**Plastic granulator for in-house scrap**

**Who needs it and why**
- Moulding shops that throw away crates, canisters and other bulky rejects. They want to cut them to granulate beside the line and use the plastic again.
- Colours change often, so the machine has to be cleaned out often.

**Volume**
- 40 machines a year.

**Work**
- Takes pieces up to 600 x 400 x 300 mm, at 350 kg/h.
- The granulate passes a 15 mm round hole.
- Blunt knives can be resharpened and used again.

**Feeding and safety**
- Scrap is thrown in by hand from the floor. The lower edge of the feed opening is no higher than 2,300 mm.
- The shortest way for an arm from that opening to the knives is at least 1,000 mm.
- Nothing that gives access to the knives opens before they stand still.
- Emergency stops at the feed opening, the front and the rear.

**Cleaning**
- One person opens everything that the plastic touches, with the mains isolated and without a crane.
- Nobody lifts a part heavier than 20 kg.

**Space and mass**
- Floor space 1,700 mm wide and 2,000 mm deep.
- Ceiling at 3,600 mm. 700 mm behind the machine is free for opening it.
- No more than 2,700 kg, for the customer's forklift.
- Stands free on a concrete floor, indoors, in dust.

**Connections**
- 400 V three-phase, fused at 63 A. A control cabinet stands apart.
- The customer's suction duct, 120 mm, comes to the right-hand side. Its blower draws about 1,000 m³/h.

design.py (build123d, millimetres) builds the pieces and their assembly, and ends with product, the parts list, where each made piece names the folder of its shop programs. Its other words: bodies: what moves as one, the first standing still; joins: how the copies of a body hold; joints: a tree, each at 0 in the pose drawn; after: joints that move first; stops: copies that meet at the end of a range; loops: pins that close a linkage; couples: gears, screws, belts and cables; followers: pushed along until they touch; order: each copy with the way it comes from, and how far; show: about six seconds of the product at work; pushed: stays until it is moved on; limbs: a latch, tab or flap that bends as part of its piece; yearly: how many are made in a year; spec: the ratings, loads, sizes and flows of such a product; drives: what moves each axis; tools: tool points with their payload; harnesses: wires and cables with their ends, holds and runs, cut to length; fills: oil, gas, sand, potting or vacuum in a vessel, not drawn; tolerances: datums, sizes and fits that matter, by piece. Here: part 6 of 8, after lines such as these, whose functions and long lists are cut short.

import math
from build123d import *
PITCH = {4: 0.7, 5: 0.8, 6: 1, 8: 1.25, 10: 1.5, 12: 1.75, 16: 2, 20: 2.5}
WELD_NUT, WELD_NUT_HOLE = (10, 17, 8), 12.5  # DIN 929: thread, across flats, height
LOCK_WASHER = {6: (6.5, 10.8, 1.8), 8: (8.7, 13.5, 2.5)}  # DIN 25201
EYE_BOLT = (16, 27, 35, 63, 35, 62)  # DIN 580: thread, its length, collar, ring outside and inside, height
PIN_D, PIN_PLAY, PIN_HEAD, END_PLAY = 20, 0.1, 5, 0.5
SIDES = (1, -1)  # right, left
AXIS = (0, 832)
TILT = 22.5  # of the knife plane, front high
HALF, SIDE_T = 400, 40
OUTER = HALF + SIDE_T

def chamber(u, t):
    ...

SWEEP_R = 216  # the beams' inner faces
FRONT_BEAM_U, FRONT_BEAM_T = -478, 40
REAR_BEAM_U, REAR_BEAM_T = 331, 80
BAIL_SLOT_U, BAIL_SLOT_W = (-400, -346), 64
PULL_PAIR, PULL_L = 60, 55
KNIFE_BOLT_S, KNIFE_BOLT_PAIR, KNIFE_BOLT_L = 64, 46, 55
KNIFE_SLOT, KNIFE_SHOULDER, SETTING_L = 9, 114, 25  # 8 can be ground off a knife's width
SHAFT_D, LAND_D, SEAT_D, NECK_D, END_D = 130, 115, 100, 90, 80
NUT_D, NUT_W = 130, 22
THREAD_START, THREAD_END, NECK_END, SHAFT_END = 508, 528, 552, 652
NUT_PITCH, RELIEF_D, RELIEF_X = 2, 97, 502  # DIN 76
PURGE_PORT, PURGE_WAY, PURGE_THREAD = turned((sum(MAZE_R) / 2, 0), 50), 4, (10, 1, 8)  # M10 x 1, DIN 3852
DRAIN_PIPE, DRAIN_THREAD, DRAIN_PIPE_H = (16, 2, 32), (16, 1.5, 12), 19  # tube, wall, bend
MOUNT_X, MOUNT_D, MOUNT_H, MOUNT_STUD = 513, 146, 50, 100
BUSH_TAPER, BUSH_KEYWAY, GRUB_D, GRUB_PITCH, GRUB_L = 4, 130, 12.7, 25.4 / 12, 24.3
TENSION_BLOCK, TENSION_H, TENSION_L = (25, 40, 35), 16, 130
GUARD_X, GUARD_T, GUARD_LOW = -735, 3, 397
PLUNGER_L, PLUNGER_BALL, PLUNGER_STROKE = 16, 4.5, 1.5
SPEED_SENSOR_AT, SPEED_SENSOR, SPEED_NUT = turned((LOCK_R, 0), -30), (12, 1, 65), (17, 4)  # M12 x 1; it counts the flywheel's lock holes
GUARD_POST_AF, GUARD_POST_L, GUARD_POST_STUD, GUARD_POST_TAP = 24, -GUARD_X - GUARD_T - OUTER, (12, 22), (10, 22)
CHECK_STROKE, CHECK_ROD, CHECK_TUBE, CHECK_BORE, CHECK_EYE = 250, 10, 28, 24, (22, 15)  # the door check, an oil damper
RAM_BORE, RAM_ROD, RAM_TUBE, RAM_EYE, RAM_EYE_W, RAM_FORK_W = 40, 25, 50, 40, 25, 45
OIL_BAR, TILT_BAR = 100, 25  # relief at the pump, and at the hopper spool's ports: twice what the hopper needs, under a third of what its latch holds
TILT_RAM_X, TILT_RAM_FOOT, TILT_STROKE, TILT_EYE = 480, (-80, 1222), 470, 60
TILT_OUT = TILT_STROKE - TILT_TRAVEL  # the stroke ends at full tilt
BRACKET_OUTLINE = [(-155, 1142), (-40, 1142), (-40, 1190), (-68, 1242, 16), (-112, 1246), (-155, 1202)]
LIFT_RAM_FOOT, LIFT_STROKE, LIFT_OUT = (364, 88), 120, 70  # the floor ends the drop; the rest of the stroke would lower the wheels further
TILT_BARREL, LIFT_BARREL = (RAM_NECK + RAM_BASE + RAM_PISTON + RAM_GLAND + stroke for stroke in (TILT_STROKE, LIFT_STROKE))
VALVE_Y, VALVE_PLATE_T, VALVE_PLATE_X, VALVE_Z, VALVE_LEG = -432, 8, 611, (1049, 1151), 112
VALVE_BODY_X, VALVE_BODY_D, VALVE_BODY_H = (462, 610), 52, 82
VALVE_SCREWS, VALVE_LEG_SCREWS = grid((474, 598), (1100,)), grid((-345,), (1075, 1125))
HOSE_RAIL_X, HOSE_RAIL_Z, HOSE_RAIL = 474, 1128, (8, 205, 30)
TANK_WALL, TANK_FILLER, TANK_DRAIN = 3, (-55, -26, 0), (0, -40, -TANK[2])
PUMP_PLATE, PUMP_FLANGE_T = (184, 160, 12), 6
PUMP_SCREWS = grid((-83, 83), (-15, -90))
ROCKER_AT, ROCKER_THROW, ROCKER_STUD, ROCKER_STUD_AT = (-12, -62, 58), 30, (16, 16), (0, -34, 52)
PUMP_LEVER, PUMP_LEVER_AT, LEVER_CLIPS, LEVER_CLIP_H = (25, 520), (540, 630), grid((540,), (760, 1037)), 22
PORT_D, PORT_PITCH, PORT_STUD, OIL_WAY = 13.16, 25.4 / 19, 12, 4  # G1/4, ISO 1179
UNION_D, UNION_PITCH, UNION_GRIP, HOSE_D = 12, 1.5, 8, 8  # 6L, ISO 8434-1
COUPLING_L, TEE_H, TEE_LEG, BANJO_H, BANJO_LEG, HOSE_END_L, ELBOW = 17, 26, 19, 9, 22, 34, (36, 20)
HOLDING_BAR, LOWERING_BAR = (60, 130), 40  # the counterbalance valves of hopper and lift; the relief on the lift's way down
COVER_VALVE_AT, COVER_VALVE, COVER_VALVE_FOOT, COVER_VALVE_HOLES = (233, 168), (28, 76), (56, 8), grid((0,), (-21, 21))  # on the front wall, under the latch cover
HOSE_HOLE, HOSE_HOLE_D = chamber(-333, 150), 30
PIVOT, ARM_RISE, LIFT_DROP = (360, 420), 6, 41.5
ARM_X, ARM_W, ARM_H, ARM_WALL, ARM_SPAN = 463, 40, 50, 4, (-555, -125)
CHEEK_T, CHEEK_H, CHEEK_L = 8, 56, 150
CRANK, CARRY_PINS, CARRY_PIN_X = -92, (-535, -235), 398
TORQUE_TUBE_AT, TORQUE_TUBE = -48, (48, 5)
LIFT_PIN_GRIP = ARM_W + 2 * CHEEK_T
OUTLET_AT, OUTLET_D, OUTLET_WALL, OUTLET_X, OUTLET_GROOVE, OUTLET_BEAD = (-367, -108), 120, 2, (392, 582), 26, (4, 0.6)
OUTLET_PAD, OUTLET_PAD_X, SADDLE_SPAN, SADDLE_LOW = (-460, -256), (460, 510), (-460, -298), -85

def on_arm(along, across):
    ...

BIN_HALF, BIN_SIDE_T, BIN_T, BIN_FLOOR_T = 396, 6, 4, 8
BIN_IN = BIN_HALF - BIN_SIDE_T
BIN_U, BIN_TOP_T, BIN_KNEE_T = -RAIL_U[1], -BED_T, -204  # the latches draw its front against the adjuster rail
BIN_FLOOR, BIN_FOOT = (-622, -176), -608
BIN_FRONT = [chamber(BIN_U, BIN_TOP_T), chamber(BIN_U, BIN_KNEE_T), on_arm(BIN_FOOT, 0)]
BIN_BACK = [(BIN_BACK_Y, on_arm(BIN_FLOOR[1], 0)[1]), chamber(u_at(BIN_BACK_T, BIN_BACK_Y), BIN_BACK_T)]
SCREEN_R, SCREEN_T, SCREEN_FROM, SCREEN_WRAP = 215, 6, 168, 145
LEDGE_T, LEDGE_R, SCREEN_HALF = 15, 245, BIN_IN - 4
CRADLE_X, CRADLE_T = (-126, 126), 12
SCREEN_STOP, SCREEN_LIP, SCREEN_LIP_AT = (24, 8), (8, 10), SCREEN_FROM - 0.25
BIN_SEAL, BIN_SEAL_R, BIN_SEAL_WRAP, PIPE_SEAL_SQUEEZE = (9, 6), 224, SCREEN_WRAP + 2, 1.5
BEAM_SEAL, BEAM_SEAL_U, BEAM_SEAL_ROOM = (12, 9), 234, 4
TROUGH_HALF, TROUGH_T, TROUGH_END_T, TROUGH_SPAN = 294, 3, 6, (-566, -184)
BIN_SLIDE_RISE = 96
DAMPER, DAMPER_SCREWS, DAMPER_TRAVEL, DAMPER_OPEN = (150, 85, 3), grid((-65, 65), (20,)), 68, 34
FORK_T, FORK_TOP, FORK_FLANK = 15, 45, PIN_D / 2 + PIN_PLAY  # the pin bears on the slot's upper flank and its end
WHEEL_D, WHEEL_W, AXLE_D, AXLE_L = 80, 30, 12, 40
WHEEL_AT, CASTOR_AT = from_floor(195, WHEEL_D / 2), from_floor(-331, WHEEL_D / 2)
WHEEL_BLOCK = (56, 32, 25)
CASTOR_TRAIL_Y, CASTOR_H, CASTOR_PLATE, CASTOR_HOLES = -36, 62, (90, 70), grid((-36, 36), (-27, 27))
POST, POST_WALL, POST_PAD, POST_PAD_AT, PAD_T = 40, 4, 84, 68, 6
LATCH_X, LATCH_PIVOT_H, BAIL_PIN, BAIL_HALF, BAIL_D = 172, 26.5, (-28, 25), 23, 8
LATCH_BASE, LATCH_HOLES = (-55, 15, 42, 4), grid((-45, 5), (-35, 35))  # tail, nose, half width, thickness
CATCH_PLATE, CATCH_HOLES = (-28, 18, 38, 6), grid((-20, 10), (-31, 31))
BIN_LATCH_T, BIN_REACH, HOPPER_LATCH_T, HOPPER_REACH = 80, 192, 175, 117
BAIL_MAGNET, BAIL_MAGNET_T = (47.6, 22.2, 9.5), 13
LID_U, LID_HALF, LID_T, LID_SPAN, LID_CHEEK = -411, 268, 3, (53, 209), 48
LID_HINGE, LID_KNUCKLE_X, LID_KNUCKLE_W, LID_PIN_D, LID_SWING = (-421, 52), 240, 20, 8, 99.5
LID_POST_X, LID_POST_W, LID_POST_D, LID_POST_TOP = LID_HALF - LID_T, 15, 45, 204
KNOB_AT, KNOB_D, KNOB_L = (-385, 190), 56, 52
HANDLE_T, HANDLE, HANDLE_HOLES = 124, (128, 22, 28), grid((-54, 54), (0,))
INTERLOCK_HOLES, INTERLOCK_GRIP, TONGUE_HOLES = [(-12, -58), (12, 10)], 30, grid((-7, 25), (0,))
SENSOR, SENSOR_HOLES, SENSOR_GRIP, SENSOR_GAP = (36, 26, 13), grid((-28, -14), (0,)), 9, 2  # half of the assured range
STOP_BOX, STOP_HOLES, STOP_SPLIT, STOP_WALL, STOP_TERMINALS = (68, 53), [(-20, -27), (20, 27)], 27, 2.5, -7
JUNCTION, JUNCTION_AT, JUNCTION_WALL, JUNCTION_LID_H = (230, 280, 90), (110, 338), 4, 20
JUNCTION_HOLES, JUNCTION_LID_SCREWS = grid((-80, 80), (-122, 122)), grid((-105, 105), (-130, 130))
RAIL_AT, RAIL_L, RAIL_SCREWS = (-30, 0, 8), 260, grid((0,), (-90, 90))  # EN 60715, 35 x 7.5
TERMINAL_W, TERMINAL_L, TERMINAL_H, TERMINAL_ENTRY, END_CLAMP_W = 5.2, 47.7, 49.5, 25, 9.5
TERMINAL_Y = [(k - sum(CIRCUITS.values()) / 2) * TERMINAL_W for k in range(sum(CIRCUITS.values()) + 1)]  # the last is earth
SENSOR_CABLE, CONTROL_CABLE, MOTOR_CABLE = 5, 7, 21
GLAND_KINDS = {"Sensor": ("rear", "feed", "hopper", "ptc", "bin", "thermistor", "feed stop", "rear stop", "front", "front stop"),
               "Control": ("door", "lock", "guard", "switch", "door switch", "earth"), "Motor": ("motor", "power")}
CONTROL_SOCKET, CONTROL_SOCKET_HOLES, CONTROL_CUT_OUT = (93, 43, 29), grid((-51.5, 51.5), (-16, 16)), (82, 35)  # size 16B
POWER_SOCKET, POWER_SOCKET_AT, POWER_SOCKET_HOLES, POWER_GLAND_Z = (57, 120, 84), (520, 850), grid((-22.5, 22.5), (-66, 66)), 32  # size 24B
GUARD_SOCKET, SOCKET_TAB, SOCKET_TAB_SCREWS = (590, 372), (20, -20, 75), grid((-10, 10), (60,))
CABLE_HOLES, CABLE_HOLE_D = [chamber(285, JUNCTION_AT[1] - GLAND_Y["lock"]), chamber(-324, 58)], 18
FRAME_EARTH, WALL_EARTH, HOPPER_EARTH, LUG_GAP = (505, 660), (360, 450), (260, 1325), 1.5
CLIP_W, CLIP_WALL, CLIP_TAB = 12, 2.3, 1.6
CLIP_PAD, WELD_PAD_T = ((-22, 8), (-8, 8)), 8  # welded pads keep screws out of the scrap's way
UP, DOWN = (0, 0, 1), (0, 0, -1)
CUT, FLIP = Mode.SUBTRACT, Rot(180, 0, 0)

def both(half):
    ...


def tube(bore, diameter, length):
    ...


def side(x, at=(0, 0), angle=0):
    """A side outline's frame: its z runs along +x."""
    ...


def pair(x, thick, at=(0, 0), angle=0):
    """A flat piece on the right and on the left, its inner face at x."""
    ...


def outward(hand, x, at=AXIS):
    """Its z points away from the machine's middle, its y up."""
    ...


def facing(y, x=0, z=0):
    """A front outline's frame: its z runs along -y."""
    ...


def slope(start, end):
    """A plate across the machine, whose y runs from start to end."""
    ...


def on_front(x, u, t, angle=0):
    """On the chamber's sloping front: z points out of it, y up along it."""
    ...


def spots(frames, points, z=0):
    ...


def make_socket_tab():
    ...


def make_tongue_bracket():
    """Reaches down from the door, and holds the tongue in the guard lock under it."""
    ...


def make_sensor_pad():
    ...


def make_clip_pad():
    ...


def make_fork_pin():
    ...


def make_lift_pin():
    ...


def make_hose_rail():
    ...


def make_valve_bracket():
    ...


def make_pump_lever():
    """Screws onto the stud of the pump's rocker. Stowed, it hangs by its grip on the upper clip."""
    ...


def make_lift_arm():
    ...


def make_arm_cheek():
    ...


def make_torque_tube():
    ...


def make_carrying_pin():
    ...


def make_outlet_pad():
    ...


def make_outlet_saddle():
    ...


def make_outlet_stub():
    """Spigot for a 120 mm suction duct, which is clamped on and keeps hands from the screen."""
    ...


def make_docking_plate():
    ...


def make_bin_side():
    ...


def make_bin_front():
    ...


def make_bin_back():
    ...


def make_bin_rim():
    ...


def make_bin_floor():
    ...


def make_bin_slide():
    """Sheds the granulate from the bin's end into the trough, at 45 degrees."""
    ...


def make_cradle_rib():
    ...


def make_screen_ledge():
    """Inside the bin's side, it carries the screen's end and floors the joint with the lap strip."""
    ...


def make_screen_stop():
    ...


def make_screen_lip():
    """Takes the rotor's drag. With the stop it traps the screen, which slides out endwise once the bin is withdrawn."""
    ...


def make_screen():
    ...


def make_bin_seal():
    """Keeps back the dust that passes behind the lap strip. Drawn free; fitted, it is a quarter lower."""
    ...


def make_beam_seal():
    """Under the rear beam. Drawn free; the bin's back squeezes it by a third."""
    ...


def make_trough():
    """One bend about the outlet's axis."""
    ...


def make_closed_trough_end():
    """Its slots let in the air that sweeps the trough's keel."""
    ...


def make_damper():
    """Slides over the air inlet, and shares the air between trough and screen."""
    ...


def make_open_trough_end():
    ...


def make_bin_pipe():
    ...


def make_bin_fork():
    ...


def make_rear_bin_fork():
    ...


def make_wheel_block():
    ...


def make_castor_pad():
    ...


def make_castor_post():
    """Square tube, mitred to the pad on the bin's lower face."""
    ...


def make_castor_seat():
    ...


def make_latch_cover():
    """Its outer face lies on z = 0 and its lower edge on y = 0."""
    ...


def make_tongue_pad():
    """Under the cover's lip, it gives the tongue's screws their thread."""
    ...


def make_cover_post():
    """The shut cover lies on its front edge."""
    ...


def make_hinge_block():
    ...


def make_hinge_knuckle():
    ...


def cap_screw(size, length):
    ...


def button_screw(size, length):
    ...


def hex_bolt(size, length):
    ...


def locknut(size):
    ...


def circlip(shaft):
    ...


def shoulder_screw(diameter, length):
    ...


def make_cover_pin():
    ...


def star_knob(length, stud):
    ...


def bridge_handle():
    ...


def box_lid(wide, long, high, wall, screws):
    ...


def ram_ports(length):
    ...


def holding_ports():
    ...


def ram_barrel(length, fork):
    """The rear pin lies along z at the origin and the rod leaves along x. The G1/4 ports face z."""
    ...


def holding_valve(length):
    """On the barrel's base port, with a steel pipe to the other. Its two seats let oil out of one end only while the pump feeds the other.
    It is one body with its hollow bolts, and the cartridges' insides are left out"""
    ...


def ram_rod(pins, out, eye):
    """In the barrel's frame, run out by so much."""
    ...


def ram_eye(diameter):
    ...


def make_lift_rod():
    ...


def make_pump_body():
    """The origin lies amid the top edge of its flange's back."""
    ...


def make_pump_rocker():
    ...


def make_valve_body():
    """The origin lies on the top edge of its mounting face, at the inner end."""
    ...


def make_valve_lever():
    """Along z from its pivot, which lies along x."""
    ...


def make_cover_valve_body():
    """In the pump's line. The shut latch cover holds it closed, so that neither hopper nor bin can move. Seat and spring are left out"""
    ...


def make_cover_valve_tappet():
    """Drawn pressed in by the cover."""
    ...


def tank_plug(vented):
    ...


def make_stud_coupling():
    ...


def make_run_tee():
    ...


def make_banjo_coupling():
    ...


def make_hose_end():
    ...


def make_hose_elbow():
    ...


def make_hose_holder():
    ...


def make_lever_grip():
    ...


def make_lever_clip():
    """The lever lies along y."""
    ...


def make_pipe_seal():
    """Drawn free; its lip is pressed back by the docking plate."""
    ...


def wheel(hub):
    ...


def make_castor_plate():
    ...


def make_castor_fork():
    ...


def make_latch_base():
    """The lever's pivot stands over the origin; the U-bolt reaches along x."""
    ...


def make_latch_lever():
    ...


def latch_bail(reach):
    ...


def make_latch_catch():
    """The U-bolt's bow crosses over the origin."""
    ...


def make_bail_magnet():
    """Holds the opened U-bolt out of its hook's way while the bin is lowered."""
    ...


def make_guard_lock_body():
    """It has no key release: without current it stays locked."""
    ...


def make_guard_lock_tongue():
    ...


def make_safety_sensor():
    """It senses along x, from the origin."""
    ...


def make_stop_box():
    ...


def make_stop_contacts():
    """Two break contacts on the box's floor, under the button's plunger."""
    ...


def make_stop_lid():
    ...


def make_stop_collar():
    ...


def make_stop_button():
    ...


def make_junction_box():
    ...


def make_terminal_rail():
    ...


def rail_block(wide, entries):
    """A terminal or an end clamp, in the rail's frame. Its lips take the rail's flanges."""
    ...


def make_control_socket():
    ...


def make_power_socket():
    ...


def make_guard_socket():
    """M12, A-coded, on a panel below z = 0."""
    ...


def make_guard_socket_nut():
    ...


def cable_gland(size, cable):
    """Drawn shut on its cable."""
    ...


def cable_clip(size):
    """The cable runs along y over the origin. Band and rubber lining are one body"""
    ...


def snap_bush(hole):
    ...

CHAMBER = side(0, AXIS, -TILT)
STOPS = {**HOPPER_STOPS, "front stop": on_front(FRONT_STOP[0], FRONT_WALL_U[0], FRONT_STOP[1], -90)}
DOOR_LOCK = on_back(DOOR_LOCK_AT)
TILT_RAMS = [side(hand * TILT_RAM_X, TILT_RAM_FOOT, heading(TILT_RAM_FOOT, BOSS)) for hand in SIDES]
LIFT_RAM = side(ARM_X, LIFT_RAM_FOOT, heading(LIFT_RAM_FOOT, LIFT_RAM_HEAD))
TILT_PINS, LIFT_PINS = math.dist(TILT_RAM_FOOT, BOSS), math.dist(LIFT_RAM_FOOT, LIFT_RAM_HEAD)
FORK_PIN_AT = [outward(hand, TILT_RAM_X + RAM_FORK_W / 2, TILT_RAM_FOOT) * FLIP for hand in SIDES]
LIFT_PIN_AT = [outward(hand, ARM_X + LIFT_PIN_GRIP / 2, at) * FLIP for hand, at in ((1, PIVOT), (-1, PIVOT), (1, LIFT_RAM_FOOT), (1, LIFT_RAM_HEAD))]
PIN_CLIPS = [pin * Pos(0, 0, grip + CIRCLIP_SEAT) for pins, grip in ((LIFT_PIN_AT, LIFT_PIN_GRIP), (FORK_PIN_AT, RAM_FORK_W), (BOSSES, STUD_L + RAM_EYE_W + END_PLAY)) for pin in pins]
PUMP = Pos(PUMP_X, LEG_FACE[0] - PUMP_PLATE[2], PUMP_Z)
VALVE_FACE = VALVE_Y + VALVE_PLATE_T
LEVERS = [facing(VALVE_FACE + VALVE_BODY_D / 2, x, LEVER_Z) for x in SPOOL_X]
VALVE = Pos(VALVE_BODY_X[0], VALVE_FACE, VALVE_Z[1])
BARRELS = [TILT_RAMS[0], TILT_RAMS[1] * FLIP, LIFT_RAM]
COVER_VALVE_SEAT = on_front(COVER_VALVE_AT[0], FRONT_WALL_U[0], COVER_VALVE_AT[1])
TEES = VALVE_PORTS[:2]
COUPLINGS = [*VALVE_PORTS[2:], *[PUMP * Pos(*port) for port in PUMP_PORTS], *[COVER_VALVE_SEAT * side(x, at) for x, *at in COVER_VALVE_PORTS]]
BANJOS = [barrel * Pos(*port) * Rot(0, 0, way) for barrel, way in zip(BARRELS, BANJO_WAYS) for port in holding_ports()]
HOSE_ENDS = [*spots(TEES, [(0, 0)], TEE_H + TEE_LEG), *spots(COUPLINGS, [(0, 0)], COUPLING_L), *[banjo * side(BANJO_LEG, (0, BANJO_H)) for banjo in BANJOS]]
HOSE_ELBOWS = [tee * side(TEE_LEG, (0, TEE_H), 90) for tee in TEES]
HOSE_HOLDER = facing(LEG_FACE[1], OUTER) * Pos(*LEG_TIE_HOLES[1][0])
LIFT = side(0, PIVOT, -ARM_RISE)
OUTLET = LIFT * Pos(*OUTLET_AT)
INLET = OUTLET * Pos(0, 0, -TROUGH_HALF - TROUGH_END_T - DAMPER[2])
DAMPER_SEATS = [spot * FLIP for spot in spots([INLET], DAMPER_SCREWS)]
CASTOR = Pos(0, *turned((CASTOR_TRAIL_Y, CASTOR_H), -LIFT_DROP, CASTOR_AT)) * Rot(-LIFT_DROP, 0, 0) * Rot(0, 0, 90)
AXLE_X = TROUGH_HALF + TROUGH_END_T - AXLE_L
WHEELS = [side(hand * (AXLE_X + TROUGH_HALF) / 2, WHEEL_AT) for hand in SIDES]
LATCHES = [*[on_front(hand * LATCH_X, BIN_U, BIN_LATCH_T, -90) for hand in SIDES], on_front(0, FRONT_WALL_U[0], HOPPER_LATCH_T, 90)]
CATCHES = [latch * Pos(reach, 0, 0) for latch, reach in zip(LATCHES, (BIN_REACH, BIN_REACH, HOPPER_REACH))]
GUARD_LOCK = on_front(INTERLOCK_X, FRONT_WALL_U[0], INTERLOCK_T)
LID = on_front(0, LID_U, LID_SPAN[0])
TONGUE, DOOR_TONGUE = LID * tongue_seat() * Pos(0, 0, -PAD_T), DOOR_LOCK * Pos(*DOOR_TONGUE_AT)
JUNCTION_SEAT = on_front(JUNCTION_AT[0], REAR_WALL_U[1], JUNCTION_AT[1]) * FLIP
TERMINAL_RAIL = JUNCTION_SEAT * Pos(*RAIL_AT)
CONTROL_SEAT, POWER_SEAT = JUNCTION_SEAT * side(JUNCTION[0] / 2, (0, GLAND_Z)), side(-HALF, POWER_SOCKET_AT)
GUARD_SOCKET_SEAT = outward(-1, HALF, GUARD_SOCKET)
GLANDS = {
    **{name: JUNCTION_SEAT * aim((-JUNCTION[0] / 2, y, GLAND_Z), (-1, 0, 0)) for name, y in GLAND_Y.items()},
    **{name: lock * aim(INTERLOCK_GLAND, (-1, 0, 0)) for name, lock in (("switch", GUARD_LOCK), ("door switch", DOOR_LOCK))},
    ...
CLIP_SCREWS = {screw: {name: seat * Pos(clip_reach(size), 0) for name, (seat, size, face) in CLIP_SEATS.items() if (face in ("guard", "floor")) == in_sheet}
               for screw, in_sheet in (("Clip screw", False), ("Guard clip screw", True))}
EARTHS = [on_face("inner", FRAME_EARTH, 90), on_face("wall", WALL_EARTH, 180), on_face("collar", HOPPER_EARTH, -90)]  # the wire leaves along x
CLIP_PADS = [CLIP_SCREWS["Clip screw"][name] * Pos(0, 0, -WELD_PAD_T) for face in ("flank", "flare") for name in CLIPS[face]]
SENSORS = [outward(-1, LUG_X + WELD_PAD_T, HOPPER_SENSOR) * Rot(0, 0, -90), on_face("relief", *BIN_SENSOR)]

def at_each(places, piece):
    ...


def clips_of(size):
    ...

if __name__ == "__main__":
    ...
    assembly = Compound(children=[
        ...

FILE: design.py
        side(HOSE_RAIL_X, (BRACKET_OUTLINE[0][0], HOSE_RAIL_Z)) * make_hose_rail(),  # Hose rail-1
        *at_each(BARRELS[:2], ram_barrel(TILT_BARREL, fork=True)),  # Tilt cylinder barrel
        *at_each(BARRELS[:2], holding_valve(TILT_BARREL)),  # Tilt holding valve
        *at_each(TILT_RAMS, ram_rod(TILT_PINS, TILT_OUT, TILT_EYE)),  # Tilt cylinder rod
        *at_each([ram * Pos(TILT_PINS, 0) for ram in TILT_RAMS], ram_eye(TILT_EYE)),  # Tilt cylinder eye
        LIFT_RAM * ram_barrel(LIFT_BARREL, fork=False),  # Lift cylinder barrel-1
        LIFT_RAM * holding_valve(LIFT_BARREL),  # Lift holding valve-1
        LIFT_RAM * make_lift_rod(),  # Lift cylinder rod-1
        *at_each(FORK_PIN_AT, make_fork_pin()),  # Fork pin
        *at_each(LIFT_PIN_AT, make_lift_pin()),  # Lift pin
        *at_each(PIN_CLIPS, circlip(PIN_D)),  # Pin circlip
        PUMP * make_pump_body(),  # Hand pump body-1
        PUMP * Pos(*ROCKER_AT) * make_pump_rocker(),  # Hand pump rocker-1
        *at_each(spots([PUMP * facing(-PUMP_FLANGE_T)], PUMP_SCREWS), tube(*LOCK_WASHER[8])),  # Pump lock washer
        *at_each(spots([PUMP * facing(-PUMP_FLANGE_T)], PUMP_SCREWS, LOCK_WASHER[8][2]), cap_screw(8, 16)),  # Pump screw
        Pos(OUTER, VALVE_Y, VALVE_Z[0]) * make_valve_bracket(),  # Valve bracket-1
        *at_each([side(OUTER + VALVE_PLATE_T, at) for at in VALVE_LEG_SCREWS], cap_screw(8, 20)),  # Valve bracket screw
        VALVE * make_valve_body(),  # Control valve body-1
        *at_each(LEVERS, make_valve_lever()),  # Control valve lever
        *at_each([facing(VALVE_FACE + VALVE_BODY_D, *at) * FLIP for at in VALVE_SCREWS], cap_screw(8, 60)),  # Valve screw
        *at_each(TEES, make_run_tee()),  # Run tee
        PUMP * Pos(*TANK_FILLER) * tank_plug(vented=True),  # Breather plug-1
        PUMP * Pos(*TANK_DRAIN) * FLIP * tank_plug(vented=False),  # Drain plug-1
        *at_each(COUPLINGS, make_stud_coupling()),  # Stud coupling
        COVER_VALVE_SEAT * make_cover_valve_body(),  # Cover valve body-1
        COVER_VALVE_SEAT * make_cover_valve_tappet(),  # Cover valve tappet-1
        *at_each(spots([COVER_VALVE_SEAT], COVER_VALVE_HOLES, COVER_VALVE_FOOT[1]), cap_screw(6, 20)),  # Cover valve screw
        outward(1, OUTER, HOSE_HOLE) * snap_bush(HOSE_HOLE_D),  # Hose bush-1
        *at_each(BANJOS, make_banjo_coupling()),  # Banjo coupling
        *at_each(HOSE_ENDS, make_hose_end()),  # Hose end
        *at_each(HOSE_ELBOWS, make_hose_elbow()),  # Hose elbow
        HOSE_HOLDER * make_hose_holder(),  # Hose holder-1
        Pos(HALF - LEVER_CLIP_H, *PUMP_LEVER_AT) * make_pump_lever(),  # Pump lever-1
        Pos(HALF - LEVER_CLIP_H, *PUMP_LEVER_AT) * Pos(0, 0, PUMP_LEVER[1]) * make_lever_grip(),  # Lever grip-1
        *at_each([outward(1, HALF, at) * FLIP for at in LEVER_CLIPS], make_lever_clip()),  # Lever clip
        *at_each([outward(1, HALF - 3, at) * FLIP for at in LEVER_CLIPS], cap_screw(5, 10)),  # Lever clip screw

        *at_each([LIFT * Pos(ARM_SPAN[0], 0, hand * ARM_X) for hand in SIDES], make_lift_arm()),  # Lift arm
        *at_each([*pair(ARM_X - LIFT_PIN_GRIP / 2, CHEEK_T, PIVOT, -ARM_RISE), *pair(ARM_X + ARM_W / 2, CHEEK_T, PIVOT, -ARM_RISE)], make_arm_cheek()),  # Arm cheek
        LIFT * Pos(TORQUE_TUBE_AT, 0, LIFT_PIN_GRIP / 2 - ARM_X) * make_torque_tube(),  # Torque tube-1
        *at_each([outward(hand, CARRY_PIN_X, on_arm(at, 0)) for at in CARRY_PINS for hand in SIDES], make_carrying_pin()),  # Carrying pin
        Pos(OUTLET_PAD_X[0], 0) * slope(*[on_arm(at, -ARM_H / 2 - PAD_T) for at in OUTLET_PAD]) * make_outlet_pad(),  # Outlet pad-1
        OUTLET * Pos(0, 0, OUTLET_PAD_X[0] + PAD_T) * make_outlet_saddle(),  # Outlet saddle-1
        OUTLET * Pos(0, 0, OUTLET_X[0]) * make_outlet_stub(),  # Outlet stub-1
        side(OUTLET_X[0], on_arm(*OUTLET_AT)) * make_docking_plate(),  # Docking plate-1

        *at_each(pair(BIN_IN, BIN_SIDE_T, AXIS), make_bin_side()),  # Bin side
        side(0, AXIS) * make_bin_front(),  # Bin front-1
        slope(*BIN_BACK) * make_bin_back(),  # Bin back-1
        on_front(0, BIN_U, BIN_TOP_T) * make_bin_rim(),  # Bin rim-1
        slope(*[on_arm(at, -BIN_FLOOR_T) for at in BIN_FLOOR]) * make_bin_floor(),  # Bin floor-1
        *at_each([LIFT * Pos(OUTLET_AT[0], 1.1, hand * (BIN_IN - BIN_SLIDE_RISE - 1.1)) * Rot(hand * 45, 0, 0) for hand in SIDES], make_bin_slide()),  # Bin slide
        *at_each([side(x, AXIS) for x in CRADLE_X], make_cradle_rib()),  # Cradle rib
        *at_each([side(hand * (BIN_IN - LEDGE_T / 2), AXIS) for hand in SIDES], make_screen_ledge()),  # Screen ledge
        side(0, AXIS, SCREEN_FROM + SCREEN_WRAP) * Pos(SWEEP_R, 0) * make_screen_stop(),  # Screen stop-1
        side(0, AXIS, SCREEN_LIP_AT) * Pos(SWEEP_R, 0) * make_screen_lip(),  # Screen lip-1
        side(0, AXIS, SCREEN_FROM) * make_screen(),  # Screen-1
        *at_each(pair(BIN_HALF, BIN_SEAL[1], AXIS, SCREEN_FROM), make_bin_seal()),  # Bin seal
        CHAMBER * Pos(BEAM_SEAL_U, -REAR_BEAM_T) * make_beam_seal(),  # Beam seal-1
        OUTLET * make_trough(),  # Trough-1
        OUTLET * Pos(0, 0, TROUGH_HALF) * make_open_trough_end(),  # Open trough end-1
        OUTLET * Pos(0, 0, -TROUGH_HALF - TROUGH_END_T) * make_closed_trough_end(),  # Closed trough end-1
        INLET * Pos(0, DAMPER_SCREWS[0][1] + DAMPER_OPEN - DAMPER_TRAVEL / 2) * make_damper(),  # Damper-1
        *at_each(DAMPER_SEATS, tube(*LOCK_WASHER[6])),  # Damper lock washer
        *at_each(spots(DAMPER_SEATS, [(0, 0)], LOCK_WASHER[6][2]), cap_screw(6, 12)),  # Damper screw
        OUTLET * Pos(0, 0, TROUGH_HALF) * make_bin_pipe(),  # Bin pipe-1
        OUTLET * Pos(0, 0, OUTLET_X[0] + PIPE_SEAL_SQUEEZE) * make_pipe_seal(),  # Pipe seal-1
        *at_each(pair(BIN_HALF, FORK_T, on_arm(CARRY_PINS[0], 0), -LIFT_DROP), make_bin_fork()),  # Bin fork
        *at_each(pair(BIN_HALF, FORK_T, on_arm(CARRY_PINS[1], 0), -LIFT_DROP), make_rear_bin_fork()),  # Rear bin fork
        *at_each(pair(TROUGH_HALF + TROUGH_END_T, WHEEL_BLOCK[2], WHEEL_AT, -LIFT_DROP), make_wheel_block()),  # Wheel block
        *at_each(WHEELS, wheel(AXLE_L - TROUGH_END_T - 0.4)),  # Bin wheel
        *at_each([outward(hand, AXLE_X + AXLE_L, WHEEL_AT) * FLIP for hand in SIDES], shoulder_screw(AXLE_D, AXLE_L)),  # Wheel axle
        slope(BIN_FRONT[1], BIN_FRONT[2]) * Pos(0, POST_PAD_AT) * FLIP * make_castor_pad(),  # Castor pad-1

        CASTOR * Pos(0, 0, PAD_T) * make_castor_post(),  # Castor post-1
        CASTOR * make_castor_seat(),  # Castor seat-1
        CASTOR * make_castor_plate(),  # Castor plate-1
        CASTOR * make_castor_fork(),  # Castor fork-1
        side(0, CASTOR_AT) * wheel(WHEEL_W),  # Castor wheel-1
        *at_each(spots([CASTOR * FLIP], CASTOR_HOLES, 3), tube(*LOCK_WASHER[6])),  # Castor lock washer
        *at_each(spots([CASTOR * FLIP], CASTOR_HOLES, 3 + LOCK_WASHER[6][2]), button_screw(6, 12)),  # Castor screw

        *at_each(LATCHES, make_latch_base()),  # Latch base
        *at_each(LATCHES, make_latch_lever()),  # Latch lever
        *at_each(LATCHES[:2], latch_bail(BIN_REACH)),  # Bin latch bail
        LATCHES[2] * latch_bail(HOPPER_REACH),  # Hopper latch bail-1
        *at_each(spots(LATCHES, LATCH_HOLES, LATCH_BASE[3]), button_screw(6, 16)),  # Latch screw
        *at_each([on_front(hand * LATCH_X, BAIL_SLOT_U[0], BAIL_MAGNET_T) for hand in SIDES], make_bail_magnet()),  # Bail magnet
        *at_each(CATCHES, make_latch_catch()),  # Latch catch
        *at_each(spots(CATCHES[2:], CATCH_HOLES, CATCH_PLATE[3]), button_screw(6, 12)),  # Catch screw
        *at_each(spots(CATCHES[:2], CATCH_HOLES, CATCH_PLATE[3]), button_screw(6, 20)),  # Bin catch screw
        *at_each([spot * FLIP for spot in spots(CATCHES[:2], CATCH_HOLES, -BIN_T)], locknut(6)),  # Bin catch nut
        LID * make_latch_cover(),  # Latch cover-1
        CHAMBER * Pos(LID_U + LID_T, FRONT_BEAM_T, LID_POST_X - LID_POST_W) * make_cover_post(),  # Cover post-1
        *at_each(pair(LID_KNUCKLE_X - LID_KNUCKLE_W - END_PLAY, LID_KNUCKLE_W, chamber(*LID_HINGE), -TILT), make_hinge_block()),  # Hinge block
        *at_each(pair(LID_KNUCKLE_X, LID_KNUCKLE_W, chamber(*LID_HINGE), -TILT), make_hinge_knuckle()),  # Hinge knuckle
        *at_each(pair(LID_KNUCKLE_X - LID_KNUCKLE_W, 2 * LID_KNUCKLE_W, chamber(*LID_HINGE)), make_cover_pin()),  # Cover pin
        side(LID_HALF, chamber(*KNOB_AT)) * star_knob(KNOB_L, 20),  # Cover knob-1
        on_front(0, LID_U, HANDLE_T) * bridge_handle(),  # Cover handle-1
        *at_each(spots([on_front(0, LID_U + LID_T, HANDLE_T) * FLIP], HANDLE_HOLES), button_screw(6, 12)),  # Handle screw

        *at_each([GUARD_LOCK, DOOR_LOCK], make_guard_lock_body()),  # Guard lock switch
        TONGUE * make_tongue_pad(),  # Tongue pad-1
        DOOR_TONGUE * facing(0) * make_tongue_bracket(),  # Tongue bracket-1
        *at_each([TONGUE, DOOR_TONGUE], make_guard_lock_tongue()),  # Guard lock tongue
        *at_each(spots([GUARD_LOCK], INTERLOCK_HOLES, INTERLOCK_GRIP), cap_screw(5, 40)),  # Guard lock screw
        *at_each(spots([DOOR_LOCK], INTERLOCK_HOLES, INTERLOCK_GRIP), cap_screw(5, 35)),  # Door lock screw
        *at_each(spots([TONGUE * FLIP, DOOR_TONGUE * FLIP], TONGUE_HOLES, 3), cap_screw(4, 8)),  # Tongue screw
        SENSORS[0] * Pos(0, 0, -WELD_PAD_T) * make_sensor_pad(),  # Sensor pad-1
        *at_each(SENSORS, make_safety_sensor()),  # Safety sensor
        *at_each(spots(SENSORS, SENSOR_HOLES, SENSOR_GRIP), cap_screw(4, 16)),  # Sensor screw
        *at_each(STOPS.values(), make_stop_box()),  # Emergency stop box
        *at_each(STOPS.values(), make_stop_contacts()),  # Emergency stop contacts
        *at_each(STOPS.values(), make_stop_lid()),  # Emergency stop lid
        *at_each(STOPS.values(), make_stop_collar()),  # Emergency stop collar
        *at_each(STOPS.values(), make_stop_button()),  # Emergency stop button
        *at_each(spots(STOPS.values(), STOP_HOLES, STOP_WALL), cap_screw(4, 8)),  # Stop box screw

        JUNCTION_SEAT * make_junction_box(),  # Junction box-1
        *at_each(spots([JUNCTION_SEAT], JUNCTION_HOLES, JUNCTION_WALL), button_screw(6, 16)),  # Junction box screw
        JUNCTION_SEAT * Pos(0, 0, JUNCTION[2]) * box_lid(*JUNCTION[:2], JUNCTION_LID_H, JUNCTION_WALL, JUNCTION_LID_SCREWS),  # Junction box lid-1
        TERMINAL_RAIL * make_terminal_rail(),  # Terminal rail-1
        *at_each(spots([TERMINAL_RAIL], RAIL_SCREWS, 1), cap_screw(4, 6)),  # Terminal rail screw
        *at_each([TERMINAL_RAIL * Pos(0, y) for y in TERMINAL_Y[:-1]], rail_block(TERMINAL_W, SIDES)),  # Terminal
        TERMINAL_RAIL * Pos(0, TERMINAL_Y[-1]) * rail_block(TERMINAL_W, SIDES),  # Earth terminal-1
        *at_each([TERMINAL_RAIL * Pos(0, y) for y in both(TERMINAL_Y[-1] + (TERMINAL_W + END_CLAMP_W) / 2)], rail_block(END_CLAMP_W, ())),  # End clamp
        CONTROL_SEAT * make_control_socket(),  # Control socket-1
        *at_each(spots([CONTROL_SEAT], CONTROL_SOCKET_HOLES, 4), cap_screw(4, 10)),  # Control socket screw
        POWER_SEAT * make_power_socket(),  # Power socket-1
        *at_each(spots([POWER_SEAT], POWER_SOCKET_HOLES, 4), cap_screw(5, 12)),  # Power socket screw
        side(-HALF, GUARD_SOCKET) * make_socket_tab(),  # Socket tab-1
        *at_each(spots([side(-HALF, GUARD_SOCKET)], SOCKET_TAB_SCREWS, GUARD_T), cap_screw(5, 10)),  # Tab screw
        GUARD_SOCKET_SEAT * make_guard_socket(),  # Guard socket-1
        GUARD_SOCKET_SEAT * make_guard_socket_nut(),  # Guard socket nut-1
        *at_each(map(GLANDS.get, GLAND_KINDS["Sensor"]), cable_gland(16, SENSOR_CABLE)),  # Sensor cable gland
        *at_each(map(GLANDS.get, GLAND_KINDS["Control"]), cable_gland(16, CONTROL_CABLE)),  # Control cable gland
        *at_each(map(GLANDS.get, GLAND_KINDS["Motor"]), cable_gland(32, MOTOR_CABLE)),  # Motor cable gland
        *at_each([outward(-1, OUTER, at) for at in CABLE_HOLES], snap_bush(CABLE_HOLE_D)),  # Cable bush
        *at_each(CLIP_PADS, make_clip_pad()),  # Clip pad
        *at_each(clips_of(5), cable_clip(5)),  # Small cable clip
        *at_each(clips_of(7), cable_clip(7)),  # Medium cable clip
        *at_each(clips_of(9), cable_clip(9)),  # Large cable clip
        *at_each(clips_of(11), cable_clip(11)),  # Twin cable clip
        *at_each(clips_of(16), cable_clip(16)),  # Hose clip
        *at_each(spots(CLIP_SCREWS["Clip screw"].values(), [(0, 0)], CLIP_TAB), cap_screw(5, 8)),  # Clip screw
        *at_each(spots(CLIP_SCREWS["Guard clip screw"].values(), [(0, 0)], CLIP_TAB), cap_screw(5, 12)),  # Guard clip screw
        *at_each([seat * Pos(0, 0, -GUARD_T) * FLIP for seat in CLIP_SCREWS["Guard clip screw"].values()], locknut(5)),  # Guard clip nut
        *at_each(spots(EARTHS, [(0, 0)], LUG_GAP), tube(*LOCK_WASHER[8])),  # Earth lock washer
        *at_each(spots(EARTHS, [(0, 0)], LUG_GAP + LOCK_WASHER[8][2]), hex_bolt(8, 12)),  # Earth screw
    ])


# ---- Pieces
DARK, LIGHT, ZINC = "#434343 paint", "#cac5cb paint", "zinc steel"
S235, S355, C45 = "mild steel S235", "structural steel S355", "steel C45"


def listed(names):
    return [name.strip() for name in names.split(",")]


def made(material, finish, names, **more):
    return {name: {"folder": name.lower().replace(" ", "_"), "material": material, "finish": finish, **more} for name in listed(names)}


def standard(code, names, finish="blackened steel"):
    return {name: {"bought": code, "finish": finish} for name in listed(names)}


def unit(title, *parts):
    """Each part: name, material, finish, grams, and its threads."""
    return {name: {"bought": title, "material": material, "finish": finish, "grams": grams, **({"threads": threads} if threads else {})}
            for name, material, finish, grams, *threads in parts}


def thread(male, diameter, start, end, at=(0, 0), pitch=None):
    return {"male": male, "d": diameter, "pitch": pitch or PITCH[diameter], "from": [*at, start], "to": [*at, end]}


def tapped(places, way, diameter, depth, pitch=None):
    return [{"male": False, "d": diameter, "pitch": pitch or PITCH[diameter], "from": list(p), "to": list(Vector(p) + Vector(way) * depth)} for p in places]


def union_spigot(tip, inward):
    return {**tapped([tip], inward, UNION_D, UNION_GRIP + 2, UNION_PITCH)[0], "male": True}


PORT_THREAD, UNION_THREAD = thread(True, PORT_D, -PORT_STUD, 0, pitch=PORT_PITCH), thread(False, UNION_D, -UNION_GRIP, 0, pitch=UNION_PITCH)
PURGE_STUD = thread(True, PURGE_THREAD[0], -PURGE_THREAD[2], 0, pitch=PURGE_THREAD[1])
CLIP_NAMES = {5: "Small cable clip", 7: "Medium cable clip", 9: "Large cable clip", 11: "Twin cable clip", 16: "Hose clip"}
PIECES = {
    **made(S355, DARK, "Right side plate, Left side plate, Front beam, Rear beam, Front wall, Rear wall, Motor arm, Hinge arm, Cylinder bracket,"
                       "Pivot block, Cylinder lug, Lift arm, Arm cheek, Torque tube, Carrying pin, Hose rail"),
    **made(S235, DARK, "Latch block, Leg web, Front leg cheek, Rear leg cheek, Leg shelf, Front sole, Rear sole, Outrigger gusset, Hose lug, Pump plate,"
                       "Guard side, Guard band, Guard floor, Guard tray, Tray end, Guard back, Guard shield, Lock plate, Lock housing, Bracket spacer, Valve bracket,"
                       "Outlet pad, Outlet saddle, Outlet stub, Docking plate, Bin side, Bin front, Bin back, Bin rim, Bin floor, Bin slide, Cradle rib,"
                       "Screen ledge, Screen stop, Screen lip, Damper, Trough, Open trough end, Closed trough end, Bin pipe, Bin fork, Rear bin fork, Wheel block, Castor pad, Castor post, Castor seat,"
                       "Latch cover, Cover post, Hinge block, Hinge knuckle, Tongue pad, Pump lever, Guard lip, Guard tab, Guard eye, Belt cover, Cover strip"),
    **made(S235, LIGHT, "Hopper side, Hopper back, Hopper front, Hopper roof, Collar side, Collar front, Collar back, Slide plate, Impact plate,"
                        "Boss disc, Boss rib, Catch wedge, Cleaning door, Impact panel, Panel rib, Check lug, Chute flange, Chute roof, Chute floor, Right chute side, Left chute side,"
                        "Flap bar, Flap strip, Mouth flap bar, Mouth flap strip, Hatch frame, Tongue bracket, Sensor pad, Clip pad"),
    **made(S355, LIGHT, "Hopper lug, Boss stud"),
    **made(S235, ZINC, "Base beam, Base end, Motor rail, Tension block, Socket tab, Sling hole cover, Pipe stay, Drain stay, Purge pipe"),
    **made(S235, ZINC, "Drain pipe", threads=[thread(True, DRAIN_THREAD[0], 0, DRAIN_THREAD[2], pitch=DRAIN_THREAD[1])]),
    **made(S355, "steel", "Right inner star, Right outer star, Left inner star, Left outer star, End disc, Screen, Lap strip"),
    **made(S355, "steel", "Rotor shaft", threads=[thread(True, SEAT_D, hand * THREAD_START, hand * THREAD_END, pitch=NUT_PITCH) for hand in SIDES]),
    **made("tool steel D2", "ground steel", "Rotor knife, Bed knife"),
    **made("wear steel 450 HB", "steel", "Right wear plate, Left wear plate, Wear ring"),
    **made(S235, "ground steel", "Locating ring"),
    **made(C45, "blackened steel", "Clamp bar, Front clamp bar, Adjuster rail, Fork pin, Lift pin, Lock bolt"),
    **made(C45, "brass", "Hinge pin"),
    **made(C45, DARK, "Bearing cap, Drive cover"),
    **made("ductile iron", DARK, "Bearing housing"),
    **made("cast iron", DARK, "Flywheel"),
    **made("free-cutting steel 11SMnPb30", "blackened steel", "Grease pipe, Long grease pipe"),
    **made("free-cutting steel 11SMnPb30", ZINC, "Guard post", threads=[thread(True, GUARD_POST_STUD[0], -GUARD_POST_STUD[1], 0)]),
    **made("rubber PU", "#8a888b clear plastic", "Mouth flap, Front flap, Rear flap"),

    **standard("ISO4762 M16x110", "Rear bed knife screw"),
    **standard("ISO4017 M16x80", "Hinge arm screw"),
    **standard("ISO4762 M16x70", "Bed knife screw, Bracket screw"),
    **standard("ISO4017 M16x35", "Leg screw"),
    **standard("ISO4762 M12x60", "Base screw"),
    **standard("ISO4762 M12x30", "Flange screw"),
    **standard(f"ISO4762 M10x{PULL_L}", "Pull screw"),
    **standard("ISO4762 M10x30", "Rail screw, Lock plate screw"),
    **standard("ISO4762 M10x20", "Guard screw"),
    **standard("ISO4762 M8x60", "Valve screw"),
    **standard("ISO4762 M8x30", "Ring screw"),
    **standard("ISO4762 M8x20", "Cover screw, Valve bracket screw"),
    **standard("ISO4762 M8x16", "Guard back screw, Pump screw, Belt cover screw"),
    **standard("ISO4762 M8x12", "Guard tab screw"),
    **standard("ISO4762 M6x25", "Lid screw"),
    **standard("ISO4762 M6x20", "Cover valve screw"),
    **standard("ISO4762 M6x12", "Strip screw, Damper screw"),
    **standard("ISO4762 M6x10", "Keeper screw"),
    **standard("ISO4762 M5x40", "Guard lock screw"),
    **standard("ISO4762 M5x35", "Door lock screw"),
    **standard("ISO4762 M5x14", "Shield screw"),
    **standard("ISO4762 M5x12", "Power socket screw, Guard clip screw"),
    **standard("ISO4762 M5x10", "Tab screw, Lever clip screw, Sling cover screw, Stay screw"),
    **standard("ISO4762 M5x8", "Clip screw"),
    **standard("ISO4762 M4x16", "Sensor screw"),
    **standard("ISO4762 M4x12", "Shotbolt screw"),
    **standard("ISO4762 M4x10", "Control socket screw"),
    **standard("ISO4762 M4x8", "Tongue screw, Stop box screw"),
    **standard("ISO4762 M4x6", "Terminal rail screw"),
    **standard("ISO10642 M8x20", "Wear plate screw"),
    **standard("ISO4026 M8x10", "Grease drain screw"),
    **standard("ISO7380 M8x20", "Chute screw, Flap screw", ZINC),
    **standard("ISO7380 M6x20", "Bin catch screw"),
    **standard("ISO7380 M6x16", "Latch screw, Junction box screw"),
    **standard("ISO7380 M6x12", "Catch screw, Handle screw, Guard handle screw"),
    **standard("ISO7380 M6x12", "Castor screw", ZINC),
    **standard(f"ISO4017 M16x{TENSION_L}", "Tension screw", ZINC),
    **standard(f"ISO4017 M16x{KNIFE_BOLT_L}", "Knife bolt"),
    **standard("ISO4017 M12x55", "Adjusting screw"),
    **standard(f"ISO4017 M8x{SETTING_L}", "Setting screw"),
    **standard("ISO4017 M8x12", "Earth screw", ZINC),
    **standard("ISO4032 M16", "Mount nut, Tension locknut, Motor nut"),
    **standard("ISO4032 M12", "Adjuster locknut"),
    **standard("ISO4032 M8", "Setting locknut"),
    **standard("ISO7089 M16", "Motor washer, Leg washer, Hinge arm washer"),
    **standard("ISO2338 8x40", "Cover pin", "steel"),
    **standard("ISO7040 M6", "Bin catch nut", ZINC),
    **standard("ISO7040 M5", "Guard clip nut, Shield nut", ZINC),
    **unit("hexagon weld nut DIN 929 M10", ("Door nut", "mild steel", LIGHT, 9.6, thread(False, WELD_NUT[0], -0.5, WELD_NUT[2]))),
    **unit("heavy clamping washer DIN 6340 M16, 17 x 45 x 6, hardened to 350 HV", ("Knife washer", "hardened steel", "blackened steel", 64)),
    **unit("wedge lock washer pair DIN 25201 M8, 8.7 x 13.5 x 2.5", ("Pump lock washer", "steel", "blackened steel", 1.5), ("Earth lock washer", "steel", ZINC, 1.5)),
    **unit("wedge lock washer pair DIN 25201 M6, 6.5 x 10.8 x 1.8", ("Castor lock washer", "steel", ZINC, 0.7), ("Damper lock washer", "steel", ZINC, 0.7)),
    **unit("ball plunger M8 x 16, slot, steel, 15 to 30 N",
           ("Plunger body", "mild steel", "blackened steel", 4.8, thread(True, 8, -PLUNGER_L, 0)), ("Plunger ball", "hardened steel", "steel", 0.4)),
    **unit("shaft circlip DIN 471 20 x 1.2, groove 19 x 1.3", ("Pin circlip", "spring steel", "blackened steel", 1.3)),
    **unit("shaft circlip DIN 471 25 x 1.2, groove 23.9 x 1.3", ("Hinge circlip", "spring steel", "blackened steel", 1.9)),
    **unit("T-slot bolt DIN 787 M16 x 18 x 63", ("T-slot bolt", "steel", "blackened steel", 160, thread(True, 16, 18, 63))),
    **unit("shoulder screw 12 x 40, M10, ISO 7379, 12.9", ("Wheel axle", "steel", ZINC, 58, thread(True, 10, -3, -16))),
    **unit("shoulder screw 10 x 16, M8, ISO 7379, 12.9", ("Door check screw", "steel", "blackened steel", 24, thread(True, 8, -2.5, -13))),
    **unit("parallel key DIN6885 A 22 x 14 x 80, steel C45", ("Flywheel key", C45, "steel", 182)),
    **unit("snap-in hole plug 16, domed head", ("Base plug", "PA6", "red plastic", 3)),
    **unit("lifting eye bolt DIN 580 M16, 700 kg", ("Motor eye bolt", "steel", ZINC, 280, thread(True, EYE_BOLT[0], -EYE_BOLT[1], 0))),
    **unit("self-adhesive EPDM foam strip 12 x 9, 2.6 m", ("Hatch seal", "foam", "black rubber", 40)),
    **unit("self-adhesive EPDM foam strip 12 x 9, 778 long", ("Beam seal", "foam", "black rubber", 12)),
    **unit("self-adhesive pile seal strip 9 x 6, 580 long", ("Bin seal", "felt", "black felt", 6)),
    **unit("sintered bronze bush 25 x 32 x 15", ("Hinge bush", "sintered bronze", "bronze", 32)),
    **unit("pack of five shim rings DIN 988, together 25 x 35 x 5", ("Hinge shims", "steel", "steel", 18)),
    **unit("spherical roller bearing 22220, 100 x 180 x 46, 425 kN",
           ("Bearing outer ring", "bearing steel 100Cr6", "ground steel", 1950), ("Bearing inner ring", "bearing steel 100Cr6", "ground steel", 2950)),
    **unit("precision lock nut M100 x 2, 130 x 22, radial screws", ("Bearing nut", "alloy steel 42CrMo4", "blackened steel", 880, thread(False, SEAT_D, 0, NUT_W, pitch=NUT_PITCH))),
    **unit("rotary shaft seal 115 x 140 x 12, type A, nbr", ("Inner shaft seal", "rubber NBR", "black rubber", 125)),
    **unit("rotary shaft seal 90 x 110 x 12, type A, nbr", ("Outer shaft seal", "rubber NBR", "black rubber", 83)),
    **unit("grease nipple M6, DIN 71412 A, straight", ("Grease nipple", "steel", "blackened steel", 3, thread(True, 6, -5.5, 0))),
    **unit("hexagon screw plug DIN 910 M10 x 1", ("Purge screw", "steel", "blackened steel", 12, PURGE_STUD)),
    **unit("cutting ring stud coupling M10 x 1 to 6L, ISO 8434-1", ("Purge coupling", "steel", ZINC, 26, PURGE_STUD)),
    **unit("push-on rubber cap for 6 mm tube", ("Purge cap", "rubber NBR", "black rubber", 0.5)),
    **unit("machine mount 146, stud M16, 1200 kg", ("Mount cup", "steel", DARK, 2100, thread(True, 16, 0, MOUNT_STUD)), ("Mount pad", "rubber NBR", "black rubber", 600)),
    **unit("IEC foot motor 200L B3, 30 kW, 1475 rpm, 400/690 V, thermal protector: 3 PTC thermistors",
           ("Motor housing", "cast iron", DARK, 163100), ("Motor cowl", "mild steel", DARK, 7350), ("Motor shaft", C45, "steel", 71050),
           ("Motor terminal board", "bakelite", "brown plastic", 600), ("Motor terminal lid", "cast iron", DARK, 2900),
           ("Motor thermistor block", "PA6-GF30 V0", "grey plastic", 25)),
    **unit("V-pulley for taper bush 2517, SPB 180 x 5", ("Motor pulley", "cast iron", "blackened steel", 9000)),
    **unit("taper bush 2517, bore 55", ("Motor taper bush", "cast iron", "blackened steel", 871)),
    **unit("taper bush 3535, bore 80", ("Flywheel taper bush", "cast iron", "blackened steel", 3785)),
    **unit("grub screw 1/2 BSW for taper bushes", ("Bush screw", "steel", "blackened steel", 20, thread(True, GRUB_D, 0, GRUB_L, pitch=GRUB_PITCH))),
    **unit("V-belt SPB, 16.3 x 13, datum length 3070", ("V-belt", "rubber", "black rubber", 600)),
    **unit(f"hydraulic cylinder {RAM_BORE}/{RAM_ROD} x {TILT_STROKE}, fork and eye for 20 mm pins, 180 bar",
           ("Tilt cylinder barrel", "steel", "#1c1c1c paint", 4000), ("Tilt cylinder rod", "steel", "chrome", 2500), ("Tilt cylinder eye", "steel", "#1c1c1c paint", 500)),
    **unit(f"hydraulic cylinder {RAM_BORE}/{RAM_ROD} x {LIFT_STROKE}, eye ends for 20 mm pins, 180 bar",
           ("Lift cylinder barrel", "steel", "#1c1c1c paint", 1900), ("Lift cylinder rod", "steel", "chrome", 1220)),
    **unit("hydraulic hand pump, double-acting, 25 cm3, 3 l tank, relief valve 100 bar, M16 lever stud", ("Hand pump body", "cast iron", DARK, 5200), ("Hand pump rocker", "steel", DARK, 900)),
    **unit("filler and breather plug G1/4, captive NBR seal", ("Breather plug", "steel", "blackened steel", 20, PORT_THREAD)),
    **unit("hexagon drain plug G1/4, captive NBR seal", ("Drain plug", "steel", "blackened steel", 23, PORT_THREAD)),
    **unit(f"monoblock directional valve, 2 spring-centred spools that drain their ports at rest, G1/4, hand levers, port relief valves {TILT_BAR} bar on the first spool"
           f" and {LOWERING_BAR} bar on B of the second",
           ("Control valve body", "cast iron", "#e4e4e4 paint", 4200), ("Control valve lever", "steel", "#e4e4e4 paint", 170)),
    **unit("hydraulic stud coupling G1/4 to 6L, ISO 8434-1, captive NBR seal, 315 bar",
           ("Stud coupling", "steel", "blackened steel", 32, PORT_THREAD, union_spigot((0, 0, COUPLING_L), DOWN))),
    **unit("hydraulic run tee G1/4 to 6L, adjustable, ISO 8434-1, NBR seal, 315 bar",
           ("Run tee", "steel", "blackened steel", 70, PORT_THREAD, union_spigot((0, 0, TEE_H + TEE_LEG), DOWN), union_spigot((TEE_LEG, 0, TEE_H), (-1, 0, 0)))),
    **{name: entry for ram, long, bar, grams in zip(("Tilt", "Lift"), (TILT_BARREL, LIFT_BARREL), HOLDING_BAR, (1000, 900)) for name, entry in unit(
        f"double counterbalance valve G1/4, pilot 4.25:1, set to {bar} bar, for cylinder mounting, with hollow bolts, NBR seals and pipe, 350 bar",
        (f"{ram} holding valve", "steel", "#1c1c1c paint", grams, *tapped(holding_ports(), DOWN, PORT_D, PORT_STUD + 1, PORT_PITCH),
         *[thread(True, PORT_D, z - PORT_STUD, z, at, PORT_PITCH) for *at, z in ram_ports(long)])).items()},
    **unit("hydraulic limit valve 2/2, G1/4, 350 bar, opened by a spring, shut by 4 mm of its adjustable tappet's 8 mm",
           ("Cover valve body", "steel", "blackened steel", 480), ("Cover valve tappet", "hardened steel", "steel", 36)),
    **unit("hydraulic banjo coupling G1/4 to 6L, NBR seals, 250 bar",
           ("Banjo coupling", "steel", "blackened steel", 72, PORT_THREAD, union_spigot((BANJO_LEG, 0, BANJO_H), (-1, 0, 0)))),
    **unit("crimp fitting DN4, straight, swivel 6L with O-ring", ("Hose end", "steel", "blackened steel", 28, UNION_THREAD)),
    **unit("crimp fitting DN4, 90 degrees, swivel 6L with O-ring", ("Hose elbow", "steel", "blackened steel", 32, UNION_THREAD)),
    **unit("push-in hose holder 16, for a 10 mm hole", ("Hose holder", "PA6", "black plastic", 3)),
    **unit("rubber grip for 25 mm bar, 110 long", ("Lever grip", "rubber", "black rubber", 42)),
    **unit("snap-in pipe holder 25 mm, M5", ("Lever clip", "PA6", "black plastic", 7)),
    **unit("V-ring seal VA-120, nbr", ("Pipe seal", "rubber NBR", "black rubber", 24)),
    **unit("nylon wheel 80 x 30, plain bore 12, 150 kg", ("Bin wheel", "PA6", "white plastic", 140)),
    **unit("swivel castor, nylon wheel 80 x 30, plate 90 x 70, 120 kg",
           ("Castor plate", "steel", ZINC, 160), ("Castor fork", "steel", ZINC, 300), ("Castor wheel", "PA6", "white plastic", 140)),
    **unit("toggle latch, pull action, M8 U-bolt, 9 kN",
           ("Latch base", "steel", DARK, 210), ("Latch lever", "steel", ZINC, 220), ("Bin latch bail", "steel", ZINC, 270), ("Hopper latch bail", "steel", ZINC, 215)),
    **unit("catch plate for M8 U-bolt latch", ("Latch catch", "steel", "#161616 paint", 220)),
    **unit("ferrite block magnet 47.6 x 22.2 x 9.5, grade C8, 25 N", ("Bail magnet", "ferrite", "dark grey plastic", 49)),
    **unit("weld-on hinge 20 x 40, fixed pin", ("Door hinge pin", "steel", DARK, 60), ("Door hinge leaf", "steel", DARK, 85)),
    **unit(f"hydraulic damper {CHECK_ROD}/{CHECK_TUBE} x {CHECK_STROKE}, eyes 10, runs out at 40 mm/s under 2 kN and in freely, 3 kN",
           ("Door check barrel", "steel", "#1c1c1c paint", 620), ("Door check rod", "steel", "chrome", 270)),
    **unit("star knob 56, M10x20 stud", ("Door knob", "PA6", "black plastic", 57, thread(True, 10, -20, 0))),
    **unit("star knob 56, long hub, M10x20 stud", ("Cover knob", "PA6", "black plastic", 70, thread(True, 10, -20, 0))),
    **unit("ball handle 25, M8 stud", ("Lock handle", "steel", "black plastic", 45, thread(True, 8, -12, 0))),
    **unit("bridge handle 128, M6 inserts",
           *[(name, "PA6-GF30", "black plastic", 50, *[thread(False, 6, 0, 12, at) for at in HANDLE_HOLES]) for name in ("Cover handle", "Guard handle")]),
    **unit("safety door switch 40 x 140, spring-locked, 1300 N, solenoid release 24 V, 10 W, without auxiliary release", ("Guard lock switch", "PA6-GF30", "#434343 plastic", 450)),
    **unit("radius tongue for a hinged guard, stainless", ("Guard lock tongue", "stainless steel", "steel", 35)),
    **unit("inductive safety sensor 36 x 26 x 13, 5 mm, 24 V, 2 outputs", ("Safety sensor", "PBT-GF30", "black plastic", 30)),
    **unit("inductive sensor M12 x 1 x 65 with its nut, flush, 4 mm, 24 V, 2 opposite outputs, 1 kHz",
           ("Speed sensor", "brass", "nickel", 28, thread(True, SPEED_SENSOR[0], 1, SPEED_SENSOR[2] - 10, pitch=SPEED_SENSOR[1])),
           ("Speed sensor nut", "brass", "nickel", 4.6, thread(False, SPEED_SENSOR[0], 0, SPEED_NUT[1], pitch=SPEED_SENSOR[1]))),
    **unit("safety shotbolt, pin 8, stroke 8, spring-locked, solenoid release 24 V, 10 W, without auxiliary release, 2 contacts, 1500 N across",
           ("Shotbolt body", "steel", ZINC, 420), ("Shotbolt pin", "hardened steel", "steel", 23)),
    **unit("boxed mushroom button for emergency stop, 40 mm, two NC blocks on the floor, 24 V", ("Emergency stop box", "ABS", "grey plastic", 71), ("Emergency stop lid", "ABS", "yellow plastic", 40),
           ("Emergency stop collar", "PA6", "black plastic", 14), ("Emergency stop button", "PA6", "red plastic", 14),
           ("Emergency stop contacts", "PA6-GF30 V0", "black plastic", 22)),
